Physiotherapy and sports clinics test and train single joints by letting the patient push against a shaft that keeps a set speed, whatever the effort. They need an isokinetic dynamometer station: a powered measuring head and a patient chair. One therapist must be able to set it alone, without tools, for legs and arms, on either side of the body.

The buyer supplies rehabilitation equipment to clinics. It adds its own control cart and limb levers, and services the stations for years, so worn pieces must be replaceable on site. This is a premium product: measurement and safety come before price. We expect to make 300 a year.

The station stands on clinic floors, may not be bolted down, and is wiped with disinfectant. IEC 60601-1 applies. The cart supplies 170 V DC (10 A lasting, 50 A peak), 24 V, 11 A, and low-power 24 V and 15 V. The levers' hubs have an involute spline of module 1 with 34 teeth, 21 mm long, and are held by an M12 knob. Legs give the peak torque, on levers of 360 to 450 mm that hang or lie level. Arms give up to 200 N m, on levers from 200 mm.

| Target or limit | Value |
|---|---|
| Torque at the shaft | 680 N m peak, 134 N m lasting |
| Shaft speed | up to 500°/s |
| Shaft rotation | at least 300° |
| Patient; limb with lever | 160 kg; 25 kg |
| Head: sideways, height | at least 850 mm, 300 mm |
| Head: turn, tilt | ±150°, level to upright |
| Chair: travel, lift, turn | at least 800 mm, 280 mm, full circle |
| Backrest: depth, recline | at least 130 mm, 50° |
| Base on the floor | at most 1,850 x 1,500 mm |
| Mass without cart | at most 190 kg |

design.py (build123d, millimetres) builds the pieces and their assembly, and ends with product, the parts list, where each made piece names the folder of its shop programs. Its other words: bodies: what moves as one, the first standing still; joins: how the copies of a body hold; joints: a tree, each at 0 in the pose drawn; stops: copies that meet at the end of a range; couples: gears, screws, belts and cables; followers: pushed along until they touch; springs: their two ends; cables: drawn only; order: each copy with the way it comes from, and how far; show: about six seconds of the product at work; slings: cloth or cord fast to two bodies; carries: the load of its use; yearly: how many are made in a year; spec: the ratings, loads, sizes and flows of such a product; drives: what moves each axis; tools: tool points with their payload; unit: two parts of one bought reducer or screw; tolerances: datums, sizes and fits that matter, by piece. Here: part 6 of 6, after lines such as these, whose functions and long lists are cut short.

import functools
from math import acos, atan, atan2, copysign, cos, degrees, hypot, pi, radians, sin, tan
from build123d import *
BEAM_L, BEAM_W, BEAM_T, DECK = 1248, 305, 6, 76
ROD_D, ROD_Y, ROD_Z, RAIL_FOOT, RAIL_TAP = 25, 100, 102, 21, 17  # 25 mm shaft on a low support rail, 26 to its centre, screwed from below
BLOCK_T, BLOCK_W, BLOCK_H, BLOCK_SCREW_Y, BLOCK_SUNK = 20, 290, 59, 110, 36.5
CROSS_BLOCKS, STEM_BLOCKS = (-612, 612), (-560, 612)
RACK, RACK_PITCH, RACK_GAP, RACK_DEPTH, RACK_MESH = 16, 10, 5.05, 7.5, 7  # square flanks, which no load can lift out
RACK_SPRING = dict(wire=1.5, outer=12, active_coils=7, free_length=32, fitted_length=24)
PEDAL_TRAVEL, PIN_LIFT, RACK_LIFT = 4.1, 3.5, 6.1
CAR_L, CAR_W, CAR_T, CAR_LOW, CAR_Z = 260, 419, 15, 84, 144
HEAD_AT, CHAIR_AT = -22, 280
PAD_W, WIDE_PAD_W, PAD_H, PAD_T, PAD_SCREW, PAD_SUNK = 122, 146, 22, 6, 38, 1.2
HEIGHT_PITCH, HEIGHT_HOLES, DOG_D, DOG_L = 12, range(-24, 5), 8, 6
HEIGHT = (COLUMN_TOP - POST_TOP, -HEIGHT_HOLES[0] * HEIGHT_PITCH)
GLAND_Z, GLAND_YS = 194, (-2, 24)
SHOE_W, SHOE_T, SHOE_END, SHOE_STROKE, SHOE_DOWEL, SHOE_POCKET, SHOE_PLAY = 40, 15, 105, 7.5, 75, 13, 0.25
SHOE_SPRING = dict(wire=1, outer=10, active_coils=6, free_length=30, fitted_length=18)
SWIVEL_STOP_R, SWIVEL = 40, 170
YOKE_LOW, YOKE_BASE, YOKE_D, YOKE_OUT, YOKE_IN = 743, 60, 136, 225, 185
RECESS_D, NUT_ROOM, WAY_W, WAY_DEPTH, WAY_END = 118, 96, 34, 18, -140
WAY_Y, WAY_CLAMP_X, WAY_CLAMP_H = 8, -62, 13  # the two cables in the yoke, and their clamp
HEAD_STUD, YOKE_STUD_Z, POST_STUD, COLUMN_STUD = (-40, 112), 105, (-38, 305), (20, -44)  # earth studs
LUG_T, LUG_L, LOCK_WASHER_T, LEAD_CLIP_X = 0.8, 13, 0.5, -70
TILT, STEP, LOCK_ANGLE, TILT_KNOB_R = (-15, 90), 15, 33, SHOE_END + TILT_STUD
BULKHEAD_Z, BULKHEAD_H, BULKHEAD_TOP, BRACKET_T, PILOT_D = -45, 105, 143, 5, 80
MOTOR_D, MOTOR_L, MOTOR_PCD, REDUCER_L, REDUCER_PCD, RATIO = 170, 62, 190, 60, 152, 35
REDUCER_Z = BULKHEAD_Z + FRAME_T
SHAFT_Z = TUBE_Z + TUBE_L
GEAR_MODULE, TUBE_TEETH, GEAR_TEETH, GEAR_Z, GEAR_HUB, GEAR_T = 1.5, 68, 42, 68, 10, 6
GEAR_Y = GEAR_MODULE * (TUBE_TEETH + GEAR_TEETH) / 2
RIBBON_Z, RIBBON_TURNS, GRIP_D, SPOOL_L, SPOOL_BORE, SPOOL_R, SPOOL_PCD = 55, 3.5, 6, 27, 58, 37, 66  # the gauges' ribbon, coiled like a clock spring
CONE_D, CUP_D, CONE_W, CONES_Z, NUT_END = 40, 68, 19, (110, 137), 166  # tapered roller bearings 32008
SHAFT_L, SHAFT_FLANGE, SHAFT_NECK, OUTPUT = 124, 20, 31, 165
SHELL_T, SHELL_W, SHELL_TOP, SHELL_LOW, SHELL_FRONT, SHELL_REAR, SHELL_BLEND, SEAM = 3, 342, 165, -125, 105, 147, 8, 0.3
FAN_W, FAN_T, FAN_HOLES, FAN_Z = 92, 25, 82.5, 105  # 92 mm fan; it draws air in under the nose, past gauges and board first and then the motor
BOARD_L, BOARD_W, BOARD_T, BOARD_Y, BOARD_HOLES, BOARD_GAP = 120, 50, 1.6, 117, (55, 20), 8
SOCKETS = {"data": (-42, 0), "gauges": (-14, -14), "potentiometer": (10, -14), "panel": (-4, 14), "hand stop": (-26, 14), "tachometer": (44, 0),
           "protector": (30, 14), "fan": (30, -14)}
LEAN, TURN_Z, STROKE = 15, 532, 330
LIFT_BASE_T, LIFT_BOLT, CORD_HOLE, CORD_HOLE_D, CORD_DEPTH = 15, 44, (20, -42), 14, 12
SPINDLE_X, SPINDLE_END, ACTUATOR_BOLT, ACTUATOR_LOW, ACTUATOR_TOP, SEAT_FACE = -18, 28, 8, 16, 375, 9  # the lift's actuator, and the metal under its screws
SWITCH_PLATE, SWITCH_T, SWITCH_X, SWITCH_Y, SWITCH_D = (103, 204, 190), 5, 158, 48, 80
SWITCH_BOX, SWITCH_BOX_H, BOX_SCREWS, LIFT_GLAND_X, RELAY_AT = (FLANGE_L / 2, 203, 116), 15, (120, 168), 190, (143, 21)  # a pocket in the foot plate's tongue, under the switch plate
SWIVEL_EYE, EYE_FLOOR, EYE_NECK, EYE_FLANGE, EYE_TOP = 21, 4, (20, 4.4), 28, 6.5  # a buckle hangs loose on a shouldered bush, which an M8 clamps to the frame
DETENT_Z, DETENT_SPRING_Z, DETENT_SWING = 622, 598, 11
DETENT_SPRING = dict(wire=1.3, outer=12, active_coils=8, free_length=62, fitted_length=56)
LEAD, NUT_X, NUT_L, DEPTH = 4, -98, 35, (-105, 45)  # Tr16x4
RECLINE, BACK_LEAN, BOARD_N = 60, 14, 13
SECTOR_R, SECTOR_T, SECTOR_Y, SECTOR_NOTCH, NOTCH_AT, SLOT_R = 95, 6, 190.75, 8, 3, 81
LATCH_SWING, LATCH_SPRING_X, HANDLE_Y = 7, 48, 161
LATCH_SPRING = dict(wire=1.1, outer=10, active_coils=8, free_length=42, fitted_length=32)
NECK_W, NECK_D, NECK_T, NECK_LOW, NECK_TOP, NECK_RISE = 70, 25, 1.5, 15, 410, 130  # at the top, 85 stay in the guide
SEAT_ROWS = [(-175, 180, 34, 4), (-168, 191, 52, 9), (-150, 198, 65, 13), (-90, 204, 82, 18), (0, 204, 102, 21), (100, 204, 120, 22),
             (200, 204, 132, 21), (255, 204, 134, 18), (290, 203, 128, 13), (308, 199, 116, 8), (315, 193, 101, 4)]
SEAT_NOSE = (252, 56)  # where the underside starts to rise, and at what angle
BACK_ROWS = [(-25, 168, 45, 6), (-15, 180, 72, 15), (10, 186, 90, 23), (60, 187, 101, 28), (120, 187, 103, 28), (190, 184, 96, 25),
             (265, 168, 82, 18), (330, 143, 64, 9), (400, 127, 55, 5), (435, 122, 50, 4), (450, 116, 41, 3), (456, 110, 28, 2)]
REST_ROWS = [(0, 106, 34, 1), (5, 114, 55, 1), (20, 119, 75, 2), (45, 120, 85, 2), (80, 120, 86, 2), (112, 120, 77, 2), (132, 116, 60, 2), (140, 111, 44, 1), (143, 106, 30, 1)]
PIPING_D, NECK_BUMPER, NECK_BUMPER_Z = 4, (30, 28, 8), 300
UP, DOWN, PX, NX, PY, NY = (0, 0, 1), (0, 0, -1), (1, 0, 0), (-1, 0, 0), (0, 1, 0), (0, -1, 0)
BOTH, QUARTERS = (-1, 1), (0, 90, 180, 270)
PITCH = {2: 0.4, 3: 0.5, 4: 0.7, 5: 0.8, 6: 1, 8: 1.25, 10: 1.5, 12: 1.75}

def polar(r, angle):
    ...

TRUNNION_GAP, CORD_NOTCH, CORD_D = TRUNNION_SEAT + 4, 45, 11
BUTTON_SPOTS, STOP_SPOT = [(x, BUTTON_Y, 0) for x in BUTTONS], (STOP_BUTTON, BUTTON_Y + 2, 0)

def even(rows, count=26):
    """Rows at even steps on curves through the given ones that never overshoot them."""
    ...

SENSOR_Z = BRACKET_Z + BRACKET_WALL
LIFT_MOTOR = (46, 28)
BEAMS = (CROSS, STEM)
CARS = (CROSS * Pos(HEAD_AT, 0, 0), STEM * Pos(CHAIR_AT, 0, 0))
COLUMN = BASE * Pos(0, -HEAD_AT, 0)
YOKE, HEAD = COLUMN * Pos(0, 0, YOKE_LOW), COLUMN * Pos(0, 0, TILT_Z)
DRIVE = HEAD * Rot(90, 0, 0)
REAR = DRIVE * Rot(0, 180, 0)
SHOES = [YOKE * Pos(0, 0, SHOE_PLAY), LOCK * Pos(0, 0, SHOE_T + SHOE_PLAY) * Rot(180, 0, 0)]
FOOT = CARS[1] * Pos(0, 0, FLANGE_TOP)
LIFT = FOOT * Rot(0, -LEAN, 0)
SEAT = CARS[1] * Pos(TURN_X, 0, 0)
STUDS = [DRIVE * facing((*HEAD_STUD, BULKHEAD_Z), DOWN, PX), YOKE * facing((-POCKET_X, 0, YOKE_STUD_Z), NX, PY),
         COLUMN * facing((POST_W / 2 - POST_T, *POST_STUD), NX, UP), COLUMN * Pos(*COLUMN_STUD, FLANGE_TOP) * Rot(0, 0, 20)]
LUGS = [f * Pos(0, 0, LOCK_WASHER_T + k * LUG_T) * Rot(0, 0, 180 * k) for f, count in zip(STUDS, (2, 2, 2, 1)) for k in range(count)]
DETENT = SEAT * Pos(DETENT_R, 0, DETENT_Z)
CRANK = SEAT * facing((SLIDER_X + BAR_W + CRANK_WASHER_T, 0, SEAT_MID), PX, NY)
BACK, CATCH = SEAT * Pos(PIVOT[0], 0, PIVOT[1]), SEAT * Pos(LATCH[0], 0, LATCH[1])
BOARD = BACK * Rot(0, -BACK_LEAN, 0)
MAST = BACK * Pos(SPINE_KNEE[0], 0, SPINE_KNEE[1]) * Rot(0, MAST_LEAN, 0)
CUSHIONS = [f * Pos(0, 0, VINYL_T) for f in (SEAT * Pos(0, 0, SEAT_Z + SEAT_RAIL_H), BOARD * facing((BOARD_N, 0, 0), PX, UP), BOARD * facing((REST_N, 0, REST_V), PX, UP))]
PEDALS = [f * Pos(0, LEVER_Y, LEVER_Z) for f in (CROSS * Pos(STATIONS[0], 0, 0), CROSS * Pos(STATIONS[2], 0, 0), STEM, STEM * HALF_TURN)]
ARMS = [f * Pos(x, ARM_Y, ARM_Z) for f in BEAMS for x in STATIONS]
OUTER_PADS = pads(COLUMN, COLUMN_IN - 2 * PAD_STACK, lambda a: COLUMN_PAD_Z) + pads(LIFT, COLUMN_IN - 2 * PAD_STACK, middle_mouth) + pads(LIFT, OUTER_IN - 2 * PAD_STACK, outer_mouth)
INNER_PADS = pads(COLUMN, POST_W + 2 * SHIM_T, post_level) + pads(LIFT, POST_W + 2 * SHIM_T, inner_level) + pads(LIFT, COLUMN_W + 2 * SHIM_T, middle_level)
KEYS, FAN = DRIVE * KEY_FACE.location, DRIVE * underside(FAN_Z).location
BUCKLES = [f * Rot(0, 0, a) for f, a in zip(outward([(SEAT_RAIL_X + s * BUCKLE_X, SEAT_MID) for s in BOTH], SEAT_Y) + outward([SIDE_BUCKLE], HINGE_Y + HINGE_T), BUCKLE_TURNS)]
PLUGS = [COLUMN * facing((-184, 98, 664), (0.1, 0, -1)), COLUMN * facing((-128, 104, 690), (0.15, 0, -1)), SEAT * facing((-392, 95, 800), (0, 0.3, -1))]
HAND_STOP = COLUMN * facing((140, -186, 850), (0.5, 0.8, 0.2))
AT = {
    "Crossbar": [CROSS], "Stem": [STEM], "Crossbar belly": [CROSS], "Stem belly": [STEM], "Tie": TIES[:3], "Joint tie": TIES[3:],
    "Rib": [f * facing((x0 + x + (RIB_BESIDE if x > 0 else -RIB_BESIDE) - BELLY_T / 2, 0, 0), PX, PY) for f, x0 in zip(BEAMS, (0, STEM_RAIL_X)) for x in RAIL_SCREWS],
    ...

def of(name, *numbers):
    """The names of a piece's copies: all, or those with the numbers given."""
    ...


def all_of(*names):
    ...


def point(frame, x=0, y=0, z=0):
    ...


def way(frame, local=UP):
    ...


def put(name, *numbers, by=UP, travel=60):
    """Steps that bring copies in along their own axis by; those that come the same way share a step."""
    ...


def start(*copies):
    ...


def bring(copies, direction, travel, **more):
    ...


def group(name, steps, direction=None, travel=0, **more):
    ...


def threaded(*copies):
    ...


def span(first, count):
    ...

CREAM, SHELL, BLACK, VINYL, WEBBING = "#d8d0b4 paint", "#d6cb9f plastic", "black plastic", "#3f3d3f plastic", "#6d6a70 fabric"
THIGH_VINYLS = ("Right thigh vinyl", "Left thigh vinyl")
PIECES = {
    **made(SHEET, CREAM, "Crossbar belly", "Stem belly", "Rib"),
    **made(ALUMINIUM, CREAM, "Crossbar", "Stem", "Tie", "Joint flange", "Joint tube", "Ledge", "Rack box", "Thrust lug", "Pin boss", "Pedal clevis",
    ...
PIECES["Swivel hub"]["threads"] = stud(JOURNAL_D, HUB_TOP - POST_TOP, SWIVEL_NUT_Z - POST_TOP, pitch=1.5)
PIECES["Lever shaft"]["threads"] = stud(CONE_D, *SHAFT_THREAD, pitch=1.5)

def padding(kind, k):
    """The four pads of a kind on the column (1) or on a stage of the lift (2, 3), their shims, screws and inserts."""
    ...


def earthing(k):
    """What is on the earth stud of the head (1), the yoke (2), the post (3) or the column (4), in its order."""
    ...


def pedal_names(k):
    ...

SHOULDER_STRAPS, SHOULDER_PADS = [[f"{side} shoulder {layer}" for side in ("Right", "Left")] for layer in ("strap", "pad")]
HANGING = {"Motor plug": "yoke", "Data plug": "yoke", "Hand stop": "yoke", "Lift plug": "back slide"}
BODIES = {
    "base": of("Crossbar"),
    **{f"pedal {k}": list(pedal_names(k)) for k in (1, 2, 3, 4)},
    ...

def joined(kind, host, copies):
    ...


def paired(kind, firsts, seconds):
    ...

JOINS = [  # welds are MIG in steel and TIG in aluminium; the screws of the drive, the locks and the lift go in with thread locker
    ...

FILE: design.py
    *[[f"{name} board-1", f"{name} foam-1", "glue"] for name in ("Seat", "Back", "Rest")],
    *joined("glue", "Seat foam-1", all_of("Seat vinyl", *THIGH_VINYLS, "Nose vinyl")), *paired("glue", all_of("Back vinyl", "Rest vinyl"), all_of("Back foam", "Rest foam")),
    *[[copy, seam, "sew"] for copy in all_of(*THIGH_VINYLS) for seam in all_of("Seat vinyl", "Nose vinyl", "Seat backing")],
    *paired("sew", all_of("Seat backing", "Back backing", "Rest backing"), all_of("Seat vinyl", "Back vinyl", "Rest vinyl")),
    *paired("glue", all_of("Lap pad", "Thigh pad", *SHOULDER_PADS), all_of("Lap strap", "Thigh strap", *SHOULDER_STRAPS)),
    *paired("sew", of("Strap loop"), all_of(*SHOULDER_STRAPS, "Thigh strap")), *paired("press", of("Buckle pin"), of("Buckle")),
    *paired("clamp", all_of("Lap strap", "Thigh strap", "Lap strap"), of("Buckle", 1, 2, 3)),
]


def joint(name, kind, parent, child, frame, axis=UP, limits=None, **more):
    return {"name": name, "type": kind, "on": parent, "moves": child, "at": point(frame), "axis": way(frame, axis), **({"range": list(limits)} if limits else {}), **more}


def knob(name, parent, piece, k, d, turns):
    return joint(name, "screw", parent, name, AT[piece][k], UP, (0, 360 * turns), pitch=PITCH[d], comes_out=True)


HEAD_TRAVEL = [x + s * (BLOCK_T + CAR_L) / 2 - HEAD_AT for x, s in zip(CROSS_BLOCKS, (1, -1))]
CHAIR_TRAVEL = [x + s * (BLOCK_T + CAR_L) / 2 - CHAIR_AT for x, s in zip(STEM_BLOCKS, (1, -1))]
PIN_OUT = 5 * 360  # turns that free a lock shoe, or draw the dog point clear
HEAD_ASIDE = {"pedal 1": PEDAL_TRAVEL, "head slide": HEAD_TRAVEL[1]}

JOINTS = [
    *[joint(f"pedal {k + 1}", "hinge", "base", f"pedal {k + 1}", f, NX, (0, PEDAL_TRAVEL), holds_by="hand") for k, f in enumerate(PEDALS)],
    *[joint(f"pin {k + 1}", "slide", "base", f"pin {k + 1}", f, UP, (0, PIN_LIFT)) for k, f in enumerate(AT["Lift pin"])],
    joint("head rack", "hinge", "base", "head rack", ARMS[1], NX, (0, RACK_LIFT)),
    joint("chair rack", "hinge", "base", "chair rack", ARMS[4], NX, (0, RACK_LIFT)),
    joint("head slide", "slide", "base", "column", CARS[0] * Pos(0, 0, ROD_Z), PX, HEAD_TRAVEL, after={"pedal 1": PEDAL_TRAVEL}, holds_by=["Short rack-1", "Long rack-1"]),
    knob("height handle", "column", "Height handle", 0, 12, 19),
    joint("head height", "slide", "column", "post", AT["Post"][0], UP, HEIGHT, after={"height handle": PIN_OUT}, holds_by=["Height handle-1", "Post-1"]),
    joint("head swivel", "hinge", "post", "yoke", YOKE, UP, (-SWIVEL, SWIVEL), after={"swivel knob": PIN_OUT}, holds_by=["Lock shoe-1", "Swivel hub-1"]),
    knob("swivel knob", "yoke", "Swivel knob", 0, 12, 15),
    joint("swivel shoe", "slide", "yoke", "swivel shoe", SHOES[0] * Pos(SHOE_DOWEL, 0, SHOE_T / 2), PX, (0, SHOE_STROKE)),
    joint("head tilt", "hinge", "yoke", "head", HEAD, NX, TILT, after={"tilt knob": PIN_OUT}, holds_by=["Lock shoe-2", "Index disc-1"]),
    knob("tilt knob", "head", "Tilt knob", 0, 12, 11),
    joint("tilt shoe", "slide", "head", "tilt shoe", SHOES[1] * Pos(SHOE_DOWEL, 0, SHOE_T / 2), PX, (0, SHOE_STROKE)),
    joint("output", "hinge", "head", "shaft", DRIVE * Pos(0, 0, CONES_Z[1]), UP, (-OUTPUT, OUTPUT)),
    joint("rotor", "hinge", "head", "rotor", AT["Motor"][0]),
    joint("sensor", "hinge", "head", "sensor", AT["Potentiometer"][0]),
    joint("chair slide", "slide", "base", "pedestal", CARS[1] * Pos(0, 0, ROD_Z), PX, CHAIR_TRAVEL, after={**HEAD_ASIDE, "pedal 3": PEDAL_TRAVEL}, holds_by=["Short rack-2", "Long rack-2"]),
    joint("lift stage", "slide", "pedestal", "lift stage", LIFT, UP, (0, STROKE / 2)),
    joint("seat lift", "slide", "pedestal", "sleeve", LIFT, UP, (0, STROKE)),
    joint("seat swivel", "hinge", "sleeve", "seat", AT["Slewing inner"][0], after={"detent": DETENT_SWING}, holds_by=["Detent lever-1", "Index table-1"]),
    joint("detent", "hinge", "seat", "detent", DETENT, NY, (0, DETENT_SWING), holds_by="hand"),
    joint("seat depth", "slide", "seat", "back slide", CRANK, UP, DEPTH),
    joint("crank", "hinge", "back slide", "crank", CRANK, UP, [360 * v / LEAD for v in DEPTH]),
    knob("clamp 1", "back slide", "Clamp lever", 0, 8, 9), knob("clamp 2", "back slide", "Clamp lever", 1, 8, 9),
    joint("latch", "hinge", "back slide", "latch", CATCH, PY, (0, LATCH_SWING), holds_by="hand"),
    joint("recline", "hinge", "back slide", "back", BACK, NY, (0, RECLINE), after={**HEAD_ASIDE, "clamp 1": 90, "clamp 2": 90, "latch": LATCH_SWING}, holds_by=["Latch arm-1", "Sector-1"]),
    knob("neck knob", "back", "Neck knob", 0, 8, 34),
    joint("headrest", "slide", "back", "headrest", AT["Neck"][0], UP, (0, NECK_RISE), after={"neck knob": 360}, holds_by=["Neck knob-1", "Neck-1"]),
    *[joint(f"buckle {k + 1}", "hinge", "seat" if k < 4 else "back slide", f"buckle {k + 1}", f * Pos(0, 0, EYE_FLOOR / 2), slack=True) for k, f in enumerate(BUCKLES)],
    *[joint(name.lower(), "ball", body, name.lower(), AT[name][0], slack=True) for name, body in HANGING.items()],
]


def stop(name, at, *between):
    return {"joint": name, "at": at, "between": list(between)}


STOPS = [
    *[stop(f"pedal {k}", 0, f"Pedal lever-{k}", "Crossbar-1" if k < 3 else "Stem-1") for k in (1, 2, 3, 4)],
    *[stop(f"pedal {k}", PEDAL_TRAVEL, f"Pedal lever-{k}", f"Pin boss-{min(k, 3)}") for k in (1, 2, 3, 4)],
    *[stop("head slide", at, "Carriage block-1", f"Cover block-{k}") for k, at in zip((1, 2), HEAD_TRAVEL)],
    *[stop("chair slide", at, "Carriage block-3", f"Cover block-{k}") for k, at in zip((3, 4), CHAIR_TRAVEL)],
    stop("head height", HEIGHT[0], "Swivel hub-1", "Column-1"), stop("head height", HEIGHT[1], "Post stop-1", "Outer pad-1"),
    *[stop("head swivel", s * SWIVEL, "Yoke-1", "Swivel dowel-1") for s in BOTH], *[stop("head tilt", at, "Tilt dowel-1", "Index disc-1") for at in TILT],
    stop("swivel shoe", 0, "Lock shoe-1", "Swivel hub-1"), stop("swivel shoe", SHOE_STROKE, "Lock shoe-1", "Shoe dowel-1"),
    stop("tilt shoe", 0, "Lock shoe-2", "Index disc-1"), stop("tilt shoe", SHOE_STROKE, "Lock shoe-2", "Shoe dowel-2"),
    stop("detent", 0, "Detent lever-1", "Index table-1"), stop("detent", DETENT_SWING, "Detent lever-1", "Seat plate-1"),
    stop("seat depth", DEPTH[0], "Lead screw-1", "Lead nut-1"), stop("seat depth", DEPTH[1], "Hinge plate-1", "Seat rail-1"),
    stop("latch", 0, "Latch arm-1", "Sector-1"), stop("latch", LATCH_SWING, "Latch handle-1", "Rear bar-1"),
    *[stop("recline", at, "Sector-1", "Hinge screw-4") for at in (0, RECLINE)], *[stop("headrest", at, "Neck-1", "Neck knob-1") for at in (0, NECK_RISE)],
]


def spring(name, k, low, high, sizes):
    place = AT[name][k - 1]
    return {"copy": f"{name}-{k}", "from": [low, point(place)], "to": [high, point(place, z=sizes["fitted_length"])]}


def cable(d, finish, *runs):
    """Runs of (body, frame, points); the cable's direction at each point lies between its neighbours."""
    spots = [(body, Vector(point(frame, *p))) for body, frame, points in runs for p in points]
    ahead = [(b[1] - a[1]).normalized() for a, b in zip(spots, spots[1:])]
    heading = [(u + v).normalized() for u, v in zip(ahead[:1] + ahead, ahead + ahead[-1:])]
    return {"d": d, "finish": finish, "through": [[body, list(p), [round(c, 4) for c in h]] for (body, p), h in zip(spots, heading)]}


def coiled(a, b, r, turns, phase=0):
    along = Plane(a, z_dir=Vector(b) - Vector(a))
    count = round(turns * 6)
    return [tuple(along.from_local_coords((*polar(r, phase + 60 * k), (Vector(b) - Vector(a)).length * k / count))) for k in range(count + 1)]


def riser(gland, y, up, *entry):
    """From a gland, in a coil of 1,090 mm that spans 415 and at the top 703; then through hub, clamp and yoke, and in by the hollow trunnion."""
    slack, side = coiled((-17, 0, 215 + up), (-17, 0, 630 + up), 32, 5, 270), 5 * y / WAY_Y
    way_z = YOKE_LOW + YOKE_BASE - WAY_DEPTH + WAY_CLAMP_H / 2
    return [("column", COLUMN, [(-135, gland, GLAND_Z), (-105, gland, GLAND_Z), (-66, gland, GLAND_Z), *entry, *slack[:15]]), ("post", COLUMN, slack[15:] + [(8, side - 14, 650 + up), (11, side, 705)]),
            ("yoke", COLUMN, [(11, side, 745), (11, side, 770.5), (3, side, 789.6), (-16, side, 797.5), (WAY_CLAMP_X + 6, y, way_z), (WAY_CLAMP_X - 6, y, way_z), (-125, y, 792), (-160, y, 792), (-194, y, 792),
                              (-213, 1.5 * y, 801), (-219, 3.2 * y, 830), (-216, 4 * y, 885), (-218, 2.5 * y, 925), (-218, y, 958), (-203, 0.7 * y, 975), (-180, 0.7 * y, 975)]),
            ("head", HEAD, [(-135, 0.7 * y, 0)])]


# Supply: the cart's servo amplifier gives the motor 170 V, 10 A lasting and 50 A peak, through the motor plug and cable; it brakes the motor dynamically.
# That cable's earth core ends on the motor's terminal; green and yellow leads go on from there to studs of their own on head, yoke, post and column.
# The cart gives the amplifier board 15 V, 0.1 A, through the data plug and cable, which return torque, angle, speed, the buttons and the stop loop.
# The board feeds the gauges (10 V, 30 mA, J2) and the potentiometer (10 V, J3), and takes the tachometer (J6) and the three buttons (J4).
# The same cable brings the fan its 24 V, 0.15 A (J8). With it the head sheds 19 W/K, so the 510 W lost at the lasting rating warm its air by 27 K.
# The motor's thermal protector (J7) is normally closed; when it opens, the cart stops the drive.
# The cart stops the drive when the potentiometer's angle strays from the sum of the tachometer's speed.
# The head's stop button (J4) and the hand-held stop (J5) are normally closed, in series in the 24 V stop loop, which enables the amplifier.
# The lift takes 24 V, 11 A, from a fused, isolated supply in the cart, through two cores of its coiled cord; the other two put the stop relay's coil into that loop.
# The relay's contact lies in the lift's plus, so either stop cuts both drives.
# Each foot switch changes one of the actuator's two leads over from minus to plus: with none or both pressed, the motor is shorted and stands.
SOCKET = {name: (x, BOARD_Y + y, REDUCER_Z + BOARD_GAP + BOARD_T + 7) for name, (x, y) in SOCKETS.items()}

def potentiometer_lead(k):
    x, y, z = SOCKET["potentiometer"]
    return cable(1.5, "grey rubber", ("head", DRIVE, [(2 * k, GEAR_Y + 11, SENSOR_Z + 18), (10 + 2 * k, 108, 108), (30 + 2 * k, 112, 80), (x + 2 * k, 110, 30), (x + 2 * k, y, z)]))


def button_leads(side):
    """One of the two leads of each button on the panel."""
    x0, y0, z0 = SOCKET["panel"]
    backs = [(x, y, -20) for x, y, _ in BUTTON_SPOTS] + [(*STOP_SPOT[:2], -26)]
    return [cable(1.5, "red rubber" if side < 0 else "black rubber", ("head", KEYS, [(x + side, y, z), (x + side, y, z - 14)]),
                  ("head", DRIVE, [(x / 2 + side, 122, 70), (x0 + x / 12 + side, y0, 10), (x0 + x / 12 + side, y0, z0)])) for x, y, z in backs]


def protector_lead(side):
    x, y, z = SOCKET["protector"]
    return cable(1.5, "white rubber", ("head", DRIVE, [(-15, 68, -115 + side), (8, 84, -114 + side), (56, 116 + side, -86), (88, 130 + side, -42), (62, y + side, 2), (x + side, y, z + 14), (x + side, y, z)]))


def fan_lead(side):
    """Long enough to be plugged in before the front shell goes home."""
    x, y, z = SOCKET["fan"]
    return cable(1.5, "red rubber" if side < 0 else "black rubber", ("head", FAN, [(FAN_W / 2, side, -SHELL_T - FAN_T + 3), (FAN_W / 2 + 20, side, -SHELL_T - FAN_T)]),
                 ("head", DRIVE, [(100, -80, 120 + side), (104, -20, 140 + side), (100, 30, 100 + side), (92, 72, 50 + side), (56 + side, 98, 14), (x + side, y, z + 14), (x + side, y, z)]))


def at_lug(k, body, leaving=False):
    """The end of an earth lead in a lug's barrel."""
    return body, LUGS[k], [(LUG_L + 8, 0, 4), (LUG_L, 0, 2)][::-1 if leaving else 1]


def core(colour, *points, d=2):
    """A wire in the switch box."""
    return cable(d, colour + " rubber", ("pedestal", FOOT, points))


def terminal(side, k):
    """The contact that closes (-1), the common (0) or the contact that opens (1) of a foot switch, from below."""
    return [(SWITCH_X + 3.5 * k, side * SWITCH_Y, z) for z in (-5, SWITCH_T)]


RIBBON = [(*polar(SPOOL_R + 3 + 20 * k / (12 * RIBBON_TURNS), 270 + 30 * k), RIBBON_Z) for k in range(1, round(12 * RIBBON_TURNS))]
EARTH, EARTH_COIL = "green and yellow rubber", coiled((40, -38, 280), (40, -38, 200), 10, 8)  # 510 long; at the top it spans 368
CABLES = [
    cable(9, "black rubber", ("motor plug", PLUGS[0], [(0, 0, 20), (0, 0, -30)]),
          ("yoke", COLUMN, [(-182, 88, 800), (-178, 74, 960), (-177, 0, 1030), (-177, -84, 975), (-150, -160, 912), (-95, -198, 872), (0, -201, 848), (100, -198, 864), (152, -160, 896), (177, -80, 965),
                            (177, 0, 1028), (178, 84, 960), (140, 108, 760)]),
          ("column", COLUMN, [(36, 108, 500), (-90, 98, 380), (-185, 50, 285), (-180, 4, 212)]), *riser(GLAND_YS[0], -WAY_Y, 0, (-42, -16, 198)),
          ("head", DRIVE, [(-106, 28, 4), (-108, 95, -6), (-100, 118, -45), (-72, 112, -100), (-40, 96, -114), (-32, 76, -115)])),
    cable(8, "black rubber", ("data plug", PLUGS[1], [(0, 0, 20), (0, 0, -25)]),
          ("yoke", COLUMN, [(-152, 102, 800), (-180, 88, 950), (-179, 10, 1042), (-186, -80, 990), (-188, -84, 770), (-204, -64, 700), (-226, 0, 715), (-214, 76, 750), (-200, 88, 860),
                            (-178, 64, 1020), (-177, -40, 1036), (-174, -106, 950), (-140, -176, 892), (-90, -204, 862), (0, -207, 839), (102, -205, 856), (160, -164, 888), (180, -88, 958),
                            (178, 0, 1040), (180, 94, 962), (126, 116, 760)]),
          ("column", COLUMN, [(22, 116, 495), (-92, 106, 368), (-166, 66, 278), (-168, 30, 210)]), *riser(GLAND_YS[1], WAY_Y, 20, (-46, 14, 199), (-40, -14, 220)),
          ("head", DRIVE, [(-106, 26, -8), (-104, 80, 18), (-72, 115, 26), SOCKET["data"]])),
    cable(1, "grey rubber", ("shaft", DRIVE, [*[(*polar(r, a), RIBBON_Z) for r, a in ((25.8, 185), (27, 205), (27, 230), (27, 255), (30, 270), (SPOOL_R + 1.5, 270))], *RIBBON[:21]]),
          ("head", DRIVE, [*RIBBON[21:], (3, 60.5, RIBBON_Z), (0, 63, RIBBON_Z), (0, 72, RIBBON_Z), (-4, 92, 50), (-12, 106, 20), SOCKET["gauges"]])),
    cable(1, "grey rubber", ("shaft", DRIVE, [(*polar(r, a), RIBBON_Z) for r, a in ((25.8, 355), (27, 335), (27, 310), (27, 285), (30, 270))])),
    potentiometer_lead(0),
    cable(3, "grey rubber", ("head", DRIVE, [(24, 0, -136), (60, 20, -134), (100, 80, -100), (96, 118, -40), (70, 124, 6), SOCKET["tachometer"]])),
    *button_leads(-1),
    cable(7, "black rubber", ("hand stop", HAND_STOP, [(0, 0, 20), (0, 0, -10)]),
          ("yoke", COLUMN, [(95, -218, 858), (42, -208, 800), (38, -170, 660), (92, -105, 490), (130, 0, 425), (30, 124, 385), (-130, 128, 430), (-150, 126, 560), (-100, 128, 690), (-150, 130, 820)]),
          ("head", DRIVE, [(-177, -84, -96), (-179, -56, -30), (-174, -CORD_NOTCH, -4), (-157, -CORD_NOTCH, 5), (-146, -CORD_NOTCH, 19), (-144.5, -CORD_NOTCH, 30), (-144.5, -CORD_NOTCH, 42),
                           (-143, -42, 56), (-130, -24, 69), (-112, 10, 68), (-100, 60, 66), (-50, 118, 50), SOCKET["hand stop"]])),
    cable(7, "#8a8a88 rubber", ("lift plug", PLUGS[2], [(0, 0, 20), (0, 0, -25)]),
          ("back slide", SEAT, [(-400, 50, 872), *coiled((-400, -40, 895), (-366, -190, 892), 15, 5), *coiled((-340, -228, 862), (-225, -232, 835), 14, 2), (-190, -238, 780), (-205, -250, 742),
                                (-330, -236, 748), (-385, -200, 762), (-398, -100, 770), (-402, 40, 730), (-400, 160, 760), (-368, 240, 826), (-305, 264, 834), (-220, 250, 800), (-172, 236, 762), (-220, 252, 760),
                                (-345, 254, 810), (-408, 150, 850), (-404, -150, 850), (-335, -254, 790), (-215, -260, 730), (-172, -234, 690)]),
          ("seat", SEAT, [(-128, -234, 640), (-88, -238, 600)]), ("sleeve", SEAT, coiled((-50, -210, 541), (205, -125, 305), 18, 5)),
          ("pedestal", FOOT, [*coiled((140, -95, 102), (172, -34, 72), 14, 1), (187, -8, 62), (LIFT_GLAND_X, 0, 42), (LIFT_GLAND_X, 0, 20), (LIFT_GLAND_X, 0, -4)])),
    core("red", (LIFT_GLAND_X, 1.5, -4), (184, 8, -10), (168, 10, -10), (RELAY_AT[0] + 13, 8, -8)),
    *[core("white", (LIFT_GLAND_X - k, -1.5, -4), (184 - k, -9 - k, -10), (168, -11 - k, -10), (RELAY_AT[0] + 13, -10 - 3 * k, -8), d=1.2) for k in BOTH],
    core("red", (RELAY_AT[0], RELAY_AT[1] - 41, -8), (145, -32, -9), *terminal(-1, -1)),
    core("red", *terminal(-1, -1)[::-1], (162, -36, -6), (178, -18, -4), (178, 18, -4), (162, 36, -6), *terminal(1, -1)),
    core("black", (LIFT_GLAND_X + 1.5, 0, -4), (193, 16, -10), (176, 42, -10), *terminal(1, 1)),
    core("black", (LIFT_GLAND_X + 1.5, 0, -4), (193, -16, -10), (176, -42, -10), *terminal(-1, 1)),
    core("brown", *terminal(1, 0)[::-1], (148, 48, -11), (129, 34, -11), (127.5, 0, -11), (127, -28, -11), (118, CORD_HOLE[1] + 1, -11)),
    core("blue", *terminal(-1, 0)[::-1], (148, -48, -11), (118, CORD_HOLE[1] - 1, -11)),
    cable(6, "#8a8a88 rubber", ("pedestal", FOOT, [*[(x, CORD_HOLE[1], z) for x, z in ((118, -11), (108, -11), (80, -14), (44, -14), (26, -8))], (*CORD_HOLE, 6), (*CORD_HOLE, 20)]),
          ("pedestal", LIFT, [(30, -38, 50), (32, -28, 90), (30, -14, 114), (SPINDLE_X + LIFT_MOTOR[0], LIFT_MOTOR[1] - 31, 120)])),
    potentiometer_lead(-1), potentiometer_lead(1), *button_leads(1),
    cable(2.5, EARTH, ("head", DRIVE, [(-22, 76, -115), (-20, 94, -108), (-15, 108, -74)]), at_lug(0, "head")),
    cable(2.5, EARTH, at_lug(1, "head", True), ("head", DRIVE, [*[(x, HEAD_STUD[1], BULKHEAD_Z - 4.5) for x in (LEAD_CLIP_X, -84)], (-102, 108, -36), (-112, 92, -16), (-113, 40, -14), (-116, 2, -4), (-135, -7, 0)]),
          ("yoke", COLUMN, [(-180, 0, 968), (-200, 0, 968), (-213, 0, 964), (-220, 0, 948), (-217, -10, 920), (-208, -20, 890), (-204, -25, 860)]), at_lug(3, "yoke")),
    cable(2.5, EARTH, at_lug(2, "yoke", True), ("yoke", COLUMN, [(-204, 23, 832), (-206, 15, 808), (-197, 8, 797.4), (-160, 8, 797.4), (-130, 8, 797.4), (-95, 11, 799.5), (-62, 12, 800), (-35, 14, 800),
                                                                (-15, 14, 797), (-6, 13, 785), (-6, 13, 745)]),
          ("post", COLUMN, [(-6, 12, 720), (-6, -20, 700), (36, -46, 670), (50, -50, 600), (52, -48, 400)]), at_lug(4, "post")),
    cable(2.5, EARTH, at_lug(5, "post", True), ("post", COLUMN, EARTH_COIL[:24]), ("column", COLUMN, EARTH_COIL[24:] + [(50, -32, 190)]), at_lug(6, "column")),
    *[protector_lead(side) for side in BOTH], *[fan_lead(side) for side in BOTH],
]


def piping(body, frame, rows, side, end):
    """The cord in the seam round a cushion's side panel."""
    edge = [(x, side * (half - 2 - 0.05 * high), 0.95 * high) for x, half, high, _ in even(rows, 14)]
    return cable(PIPING_D, VINYL, (body, frame, [(edge[0][0] - 1, edge[0][1], 2), *edge, (end, edge[-1][1], 2)]))


PIPING = [piping(body, frame, rows, side, end) for body, frame, rows, end in zip(("seat", "back", "headrest"), CUSHIONS, (SEAT_ROWS, BACK_ROWS, REST_ROWS), (SEAT_NOSE[0] + 3, BACK_ROWS[-1][0] + 1, REST_ROWS[-1][0] + 1))
          for side in BOTH]


def through_window(name, k, *moves):
    """A step that brings a copy up through a window of a belly, and then back along the moves."""
    return [{"put": of(name, k), "path": [*map(list, moves), [0, 0, -90]]}]


def pedal_steps(k):
    lever, plate, rubber = pedal_names(k)
    out = way(PEDALS[k - 1], PY)
    steps = group(f"pedal {k}", start(lever) + bring([plate], out, 20) + bring([rubber], UP, 40), out, 230)
    return steps + through_window("Lever pin", k, Vector(way(PEDALS[k - 1], PX)) * 32) + put("Lever clip", k, by=NX, travel=90)


def beam_steps(k, name, pins, pedals, rail):
    stations = span(3 * k - 2, 3)
    steps = start(f"{name}-1") + (put("Tie", 1, 2, by=NY, travel=80) if k == 1 else put("Tie", 3, by=NY, travel=80) + put("Joint tie", by=NY, travel=80))
    steps += put("Rack box", *stations) + put("Thrust lug", 2 * k - 1, 2 * k, by=PY) + put("Pin boss", *pins, by=DOWN, travel=80) + put("Pedal clevis", *pedals, by=DOWN, travel=80)
    steps += bring(of("Joint tube", 2, 4), DOWN, 80) + bring(of("Joint tube", 1, 3), DOWN, 40) if k == 1 else []
    steps += put("Rib", *span(6 * k - 5, 6), by=NY, travel=80) + put(f"{name} belly", by=DOWN, travel=20)
    steps += put("Joint flange") + bring(of("Ledge"), PX, 30) + put("Joint dowel") + put("Foot", 1, 2, 3, 4, by=DOWN) if k == 1 else put("Cross foot", by=DOWN, travel=80) + put("Cross foot end") + put("Foot", *span(5, 4), by=DOWN)
    steps += group(f"rack {k}", start(f"Long rack-{k}") + put("Rack arm", *stations, by=PY) + put("Rack spring", *stations), way(BEAMS[k - 1], NY), 110)
    steps += put("Arm shim", 2 * k - 1, 2 * k, by=PX, travel=30) + put("Arm dowel", *stations, travel=65)
    steps += put("Lift pin", *pins, by=DOWN, travel=110) + [s for n in pedals for s in pedal_steps(n)]
    return steps + put(rail) + put("Rail washer", *span(12 * k - 11, 12), travel=90) + put("Rail screw", *span(12 * k - 11, 12), travel=120)


def slide_steps(k, name):
    along = way(BEAMS[k - 1], PX)
    steps = start(f"Carriage plate-{k}") + put("Carriage block", 2 * k - 1, 2 * k, by=DOWN) + put("Carriage screw", *span(16 * k - 15, 16), travel=75)
    steps += put("Linear bearing", *span(4 * k - 3, 4)) + put("Bearing screw", *span(4 * k - 3, 4), travel=20)
    rack = {"put": of("Short rack", k), "path": [[0, 0, -RACK_MESH - 1], [720 * v for v in along]]}
    steps = [rack, *group(f"carriage {k}", steps, along, 800), *put("Rack screw", 2 * k - 1, 2 * k, travel=100)]
    steps += put("Cover block", 2 * k - 1, 2 * k, travel=80) + put("Block washer", *span(4 * k - 3, 4)) + put("Block screw", *span(4 * k - 3, 4), travel=70)
    return steps + group(f"cover {k}", start(f"{name} cover-1") + put(f"{name} bead", by=DOWN) + put(f"{name} scale"), along, BEAM_L + 10) + put("Cover screw", *span(4 * k - 3, 4))


def pad_steps(kind, k, path=None):
    """An outer pad gets its inserts and its shim, and then comes in at the mouth of its tube."""
    pad_names, shims, screws, inserts = padding(kind, k)
    steps = []
    for n, (copy, shim) in enumerate(zip(pad_names, shims)):
        place = (OUTER_PADS if inserts else INNER_PADS)[4 * k - 4 + n]
        if inserts:
            packed = start(copy) + bring(inserts[2 * n:2 * n + 2], way(place), 10) + bring([shim], way(place), 10)
            steps += [{"group": copy.lower(), "steps": packed}, {"put": ["@" + copy.lower()], "path": path(place)}]
        else:
            steps += bring([shim], way(place), 60) + bring([copy], way(place), 60)
        steps += bring(screws[2 * n:2 * n + 2], way(place), 20)
    return steps


def earth_steps(k, *further):
    """Each piece comes onto its stud; further: the way to there."""
    return [{"put": [copy], "path": [[15 * v for v in way(STUDS[k - 1])], *map(list, further)]} for copy in earthing(k)]


def from_below(place):
    return [[70 * v for v in way(place, NY)]]


def from_above(place):
    return [[0, 0, PAD_H + 5], [40 * v for v in way(place)]]


def shoe_steps(k):
    below = way(SHOES[k - 1], DOWN)
    return put("Shoe dowel", k, by=DOWN) + group(f"shoe {k}", start(f"Lock shoe-{k}") + bring(of("Shoe spring", k), way(SHOES[k - 1]), 20), below, 40)


def buckle_steps(*numbers):
    return [step for name in ("Buckle", "Buckle bush", "Buckle screw", "Buckle lever") for step in put(name, *numbers, travel=30)] + put("Buckle pin", *numbers, travel=65)


def cushion_steps(name, k):
    steps = start(f"{name} board-1") + put("T-nut", *(span(1, 4), span(5, 4), span(9, 2))[k]) + put(f"{name} foam") + put(f"{name} vinyl", travel=150)
    steps += put(THIGH_VINYLS[0], travel=150) + put(THIGH_VINYLS[1], travel=150) + put("Nose vinyl", by=PX, travel=80) if name == "Seat" else []
    return group(name.lower() + " cushion", steps + put(f"{name} backing", by=DOWN), way(CUSHIONS[k]), 120)


FRONT, UPHILL = way(DRIVE), way(LIFT)
PEDESTAL_STEPS = [
    *group("lift base", start("Lift base-1") + bring(of("Inner tube"), UP, 20)), {"put": of("Lift bushing"), "path": [[0, 0, LIFT_BASE_T + 1], [380 * v for v in UPHILL]]},
    *bring(all_of("Actuator", "Actuator stage", "Actuator rod"), UPHILL, 380), *put("Actuator screw"), *pad_steps("Inner", 2), *put("Crosshead"), *put("Crosshead screw"),
    *put("Middle tube", travel=400), *put("Stage screw"), *pad_steps("Outer", 2, from_below), *pad_steps("Inner", 3),
    *group("lift top", start("Outer tube-1") + put("Index table"), UPHILL, 410), *put("Table screw"), *pad_steps("Outer", 3, from_below),
    *bring(of("Front sleeve"), PX, 150), *bring(of("Rear sleeve"), NX, 150), *put("Sleeve screw"),
    *put("Foot plate", by=DOWN, travel=30), *put("Lift screw"),
]
SWITCH_STEPS = [  # on the standing chair
    *put("Stop relay"), *put("Relay screw"), *group("switches", start("Switch plate-1") + put("Foot switch") + put("Switch screw") + put("Lift gland"), UP, 80), *put("Box screw"),
]
SEAT_STEPS = [
    *start("Seat plate-1"), *put("Detent lug", by=PY), *put("Detent cheek", by=DOWN), *put("Seat rail", by=NY), *group("front bar", start("Front bar-1") + put("Thigh boss", by=DOWN, travel=70), PX, 100), *bring(of("Upright", 1), NY, 40), *bring(of("Upright", 2), PY, 40),
    *put("Upright boss"), *put("Rail plug"), *put("Upright knob"), *put("Hand grip"), *put("Detent spring", by=DOWN), *put("Detent lever", by=DOWN, travel=70),
    *put("Detent dowel", by=DOWN, travel=30), *put("Detent grip", by=DOWN),
]
BACK_STEPS = [
    *start("Back box-1"), *bring(of("Sector", 1), NY, 30), *bring(of("Sector", 2), PY, 30),
    *group("spine", start("Spine rear-1") + put("Neck guide", by=PX) + put("Mast boss")
           + put("Spine side", 1) + put("Spine front", by=PX) + put("Spine side", 2, by=DOWN) + put("Anchor plate"), way(BOARD), 30),
    *put("Pivot rod", travel=410),
]
SLIDE_STEPS = [
    *start("Rear bar-1"), *put("Slider", by=PY), *put("Glide"), *put("Crank bush"), *put("Latch spring"),
    *group("latch", start("Latch tube-1") + put("Latch arm", 1) + put("Latch arm", 2, by=DOWN) + put("Latch handle", by=DOWN) + put("Latch rod", travel=410), UP, 200),
    *group("back frame", BACK_STEPS, way(BACK * Rot(0, NOTCH_AT, 0)), 40), *put("Pivot washer"), *put("Latch washer"), *put("Hinge plate", 1), *put("Hinge plate", 2, by=DOWN),
    *put("Hinge screw"), *put("Blanking screw"), *put("Rod screw"), *put("Hinge dowel"), *buckle_steps(5, 6), *put("Clamp lever"),
]
POST_NUTS = [{"put": [copy], "path": [[15 * v for v in way(place)], [0, 0, -130]]} for copy, place in zip(of("Post nut"), AT["Post nut"])]
POST_STEPS = [
    *start("Post-1"), *put("Swivel hub"), *put("Swivel dowel"), *put("Earth stud"), *earth_steps(3, (0, 0, -100)), *pad_steps("Inner", 1), *put("Post stop"), *POST_NUTS,
    *bring(all_of("Gas cylinder", "Gas rod"), DOWN, 500),
]
COLUMN_STEPS = [
    *start("Column flange-1"), *put("Column"), *put("Lock block", by=NX), *put("Gland"), *earth_steps(4, (0, 0, 500)), *group("post", POST_STEPS, UP, 520), *put("Gas screw"),
    *pad_steps("Outer", 1, from_above), *put("Height handle"),
]
SHAFT_STEPS = [
    *start("Sensing tube-1"), *put("Gauge", by=PX), *group("spool", start("Lead spool-1") + put("Lead grip", 1), way(REAR), 70), *put("Spool screw", travel=70),
    *put("Lever shaft"), *put("Shaft screw", travel=110), *put("Bearing cone", 1, travel=110),
]
OUTPUT_STEPS = [  # the ribbon is coiled on the spool and led out before the shaft goes in
    *start("Output housing-1"), *put("Bearing cup", 1, by=DOWN, travel=110), *put("Bearing cup", 2), *put("Lead grip", 2), *group("shaft", SHAFT_STEPS, way(REAR), 190),
    *put("Bearing cone", 2, travel=90), *put("Shaft nut"),
]
SENSOR_STEPS = [
    *start("Potentiometer-1", "Potentiometer shaft-1"), *put("Sensor bracket", by=DOWN), *put("Sensor nut", by=DOWN), *put("Sensor gear", by=DOWN), *put("Gear pin"),
]
DRIVE_STEPS = [
    *start("Bulkhead-1"), *bring(all_of("Reducer", "Reducer input", "Reducer output"), FRONT, 30), *bring(all_of("Motor", "Motor shaft", "Tachometer"), way(REAR), 70), *put("Motor screw"), *earth_steps(1),
    *put("Spline seal"), *group("output", OUTPUT_STEPS, FRONT, 60), *put("Reducer screw", travel=150), *put("Stop block", by=NX), *put("Stop screw"),
    *group("sensor", SENSOR_STEPS, way(DRIVE, PY), 60), *put("Bracket screw", travel=20),
    *put("Lock plate"), *put("Side plate"), *put("Side screw"), *put("Lock dowel"), *put("Tilt bush"), *put("Tilt dowel"),
    *put("Index disc"), *put("Tilt spacer"), *shoe_steps(2), *put("Tilt block"), *put("Tilt screw"), *put("Cord clip"), *put("Lead clip"), *put("Clip screw"),
    *put("Board spacer"), *put("Amplifier board"), *put("Board screw"), *put("Shell bracket"), *put("Shell screw", 7, 8), *put("Front spacer"), *put("Rear spacer"),
    *group("panel", start("Button panel-1") + put("Button") + put("Stop button"), FRONT, 130), *put("Panel screw"), *put("Dial"), *put("Dial screw"), *put("Shaft collar"), *put("Pointer"), *put("Pointer screw", travel=15),
]
ORDER = [
    *group("crossbar", beam_steps(1, "Crossbar", (1, 2), (1, 2), "Crossbar rail")), *group("stem", beam_steps(2, "Stem", (3,), (3, 4), "Stem rail"), PX, 40), *put("Ledge bolt"),
    *put("Joint bolt", travel=360), *put("Joint washer"), *put("Joint nut"),
    *slide_steps(1, "Crossbar"), *slide_steps(2, "Stem"), *put("End plate"), *put("End screw"),
    *group("pedestal", PEDESTAL_STEPS, UP, 30), *put("Flange screw", *span(9, 6)), *bring(all_of("Slewing outer", "Slewing inner"), UP, 30), *put("Ring screw"),
    *group("seat frame", SEAT_STEPS, PX, 320), *put("Seat screw"), *bring(all_of("Lead nut", "Lead screw"), UP, 80), *put("Nut screw"), *put("Crank washer", travel=70),
    *group("back slide", SLIDE_STEPS, NX, 320), *put("Crank nut", travel=35), *put("Handwheel"), {"put": of("Wheel pin"), "path": [[70 * v for v in way(AT["Wheel pin"][0])], [0, 0, -120]]},
    *SWITCH_STEPS, *put("Thigh anchor"), *put("Thigh screw"), *cushion_steps("Seat", 0), *put("Cushion screw", 1, 2, 3, 4, travel=200), *cushion_steps("Back", 1), *put("Cushion screw", 5, 6, travel=100),
    *group("headrest", start("Neck-1") + put("Rest gusset", 1) + put("Rest gusset", 2, by=DOWN) + put("Rest plate") + put("Neck plug") + put("Neck bumper") + cushion_steps("Rest", 2) + put("Cushion screw", 7, 8), way(MAST), 230),
    *put("Neck knob", travel=70), *buckle_steps(1, 2, 3, 4), *put("Shoulder anchor", travel=20), *put("Strap screw"),
    *threaded(*all_of("Strap loop", "Lap strap", "Lap pad", "Thigh strap", "Thigh pad", *SHOULDER_STRAPS, *SHOULDER_PADS)),  # anchor, loop and strap come sewn together
    *group("column", COLUMN_STEPS, UP, 30), *put("Flange screw", *span(1, 8)), *put("Thrust ring"), *group("yoke", start("Yoke-1") + put("Swivel bush") + shoe_steps(1), UP, 60), *put("Swivel nut"),
    *put("Swivel knob", travel=190), *put("Hub bushing"), *put("Cable clamp"), *put("Clamp screw"), *earth_steps(2, (-30, 0, 0)), *put("Yoke lid"), *put("Bumper"), *group("drive", DRIVE_STEPS, UP, 200),
    *put("Trunnion", by=DOWN, travel=110), *put("Trunnion screw"), *put("Trunnion dowel", by=DOWN), *put("Yoke cover"), *put("Yoke screw"),
    *group("front shell", start("Front shell-1") + put("Fan", travel=30) + put("Fan screw") + put("Fan nut", travel=20), FRONT, 230), *put("Rear shell", travel=170), *put("Screw cup"),
    *put("Shell screw", *span(1, 6)), *put("Tilt knob", travel=140), *put("Hand stop", by=NY), *put("Motor plug"), *put("Data plug"), *put("Lift plug"),
]

product = {
    "name": "Isokinetic dynamometer",
    "yearly": 300,
    "pieces": PIECES,
    "bodies": BODIES,
    "joins": JOINS,
    "joints": JOINTS,
    "stops": STOPS,
    "couples": [
        {"follows": "rotor", "drive": "output", "ratio": -RATIO, "between": ["Reducer input-1", "Reducer output-1"], "unit": True},
        {"follows": "sensor", "drive": "output", "ratio": -TUBE_TEETH / GEAR_TEETH, "between": ["Sensor gear-1", "Sensing tube-1"]},
        {"follows": "lift stage", "drive": "seat lift", "ratio": 0.5, "between": ["Actuator stage-1", "Actuator rod-1"], "unit": True},
        {"follows": "seat depth", "drive": "crank", "ratio": LEAD / 360, "between": ["Lead screw-1", "Lead nut-1"], "unit": True},
    ],
    "followers": [
        {"joint": "pin 1", "between": ["Lift pin-1", "Pedal lever-1"], "toward": -1},
        {"joint": "pin 2", "between": ["Lift pin-2", "Pedal lever-2"], "toward": -1},
        {"joint": "pin 3", "between": ["Lift pin-3", "Pedal lever-3", "Pedal lever-4"], "toward": -1},
        {"joint": "head rack", "between": ["Rack arm-1", "Lift pin-1"], "toward": -1},  # the second pin lifts the same rack by its third arm
        {"joint": "chair rack", "between": ["Rack arm-5", "Lift pin-3"], "toward": -1},
        {"joint": "swivel shoe", "between": ["Lock shoe-1", "Swivel knob-1"], "toward": 1},
        {"joint": "tilt shoe", "between": ["Lock shoe-2", "Tilt knob-1"], "toward": 1},
    ],
    "springs": [
        *[spring("Rack spring", k, "head rack" if k < 4 else "chair rack", "base", RACK_SPRING) for k in span(1, 6)],
        spring("Shoe spring", 1, "yoke", "swivel shoe", SHOE_SPRING), spring("Shoe spring", 2, "head", "tilt shoe", SHOE_SPRING),
        spring("Detent spring", 1, "detent", "seat", DETENT_SPRING), *[spring("Latch spring", k, "back slide", "latch", LATCH_SPRING) for k in (1, 2)],
    ],
    "slings": [*[[copy, "back", f"buckle {k}"] for copy, k in zip(all_of(*SHOULDER_STRAPS), (5, 6))], ["Lap strap-1", "buckle 1", "buckle 3"], ["Thigh strap-1", "seat", "buckle 2"]],
    "cables": CABLES + PIPING,
    "drives": [
        {"joint": "output", "by": ["Motor-1", "Motor shaft-1"], "rated": 134, "peak": 680, "speed": 500},  # 4.5 and 24 N m x 35 x 0.85
        {"joint": "seat lift", "by": ["Actuator-1", "Actuator rod-1"], "rated": 5000, "peak": 5000, "speed": 12, "brake": True},  # a reclined 160 kg patient at the top takes 4000
    ],
    "tools": [{"on": "Lever shaft-1", "at": point(DRIVE, z=SHAFT_Z + SHAFT_L), "payload_kg": 25}, {"on": "Seat board-1", "at": point(CUSHIONS[0], z=100), "payload_kg": 160}],
    "carries": [{"on": ["Seat board-1"], "newtons": 1570}],
    "tolerances": {"together": [["Hinge plate", "Slider"], ["Trunnion", "Yoke"], ["Lock plate", "Bulkhead"], ["Lock plate", "Tilt block"]]},  # each pair is screwed together, reamed for its dowels, and marked as a pair
    "order": ORDER,
    "show": [
        {"move": {"pedal 1": PEDAL_TRAVEL, "pedal 3": PEDAL_TRAVEL, "detent": DETENT_SWING, "height handle": PIN_OUT, "swivel knob": PIN_OUT, "tilt knob": PIN_OUT,
                  "latch": LATCH_SWING, "clamp 1": 90, "clamp 2": 90}, "seconds": 0.5},
        {"move": {"head slide": -35 * RACK_PITCH, "seat swivel": 180, "head height": -4 * HEIGHT_PITCH, "head tilt": 30}, "seconds": 1.5},
        {"move": {"chair slide": -50 * RACK_PITCH, "seat lift": 170, "recline": 15, "head tilt": 0, "head swivel": 15, "crank": -1440}, "seconds": 1.5},
        {"move": {"pedal 1": 0, "pedal 3": 0, "detent": 0, "height handle": 0, "swivel knob": 0, "tilt knob": 0, "latch": 0, "clamp 1": 0, "clamp 2": 0}, "seconds": 0.5},
        {"move": {"output": -150}, "seconds": 0.8, "steady": True},
        {"move": {"output": 60}, "seconds": 1, "steady": True},
        {"move": {"output": -150}, "seconds": 1, "steady": True},
    ],
    "spec": {
        "grams": 223000,
        "size": [1650, 1320, None], "volts": 170, "watts": 1660,
        "loads": [{"joint": "output", "newton_metres": 680}],
    },
}
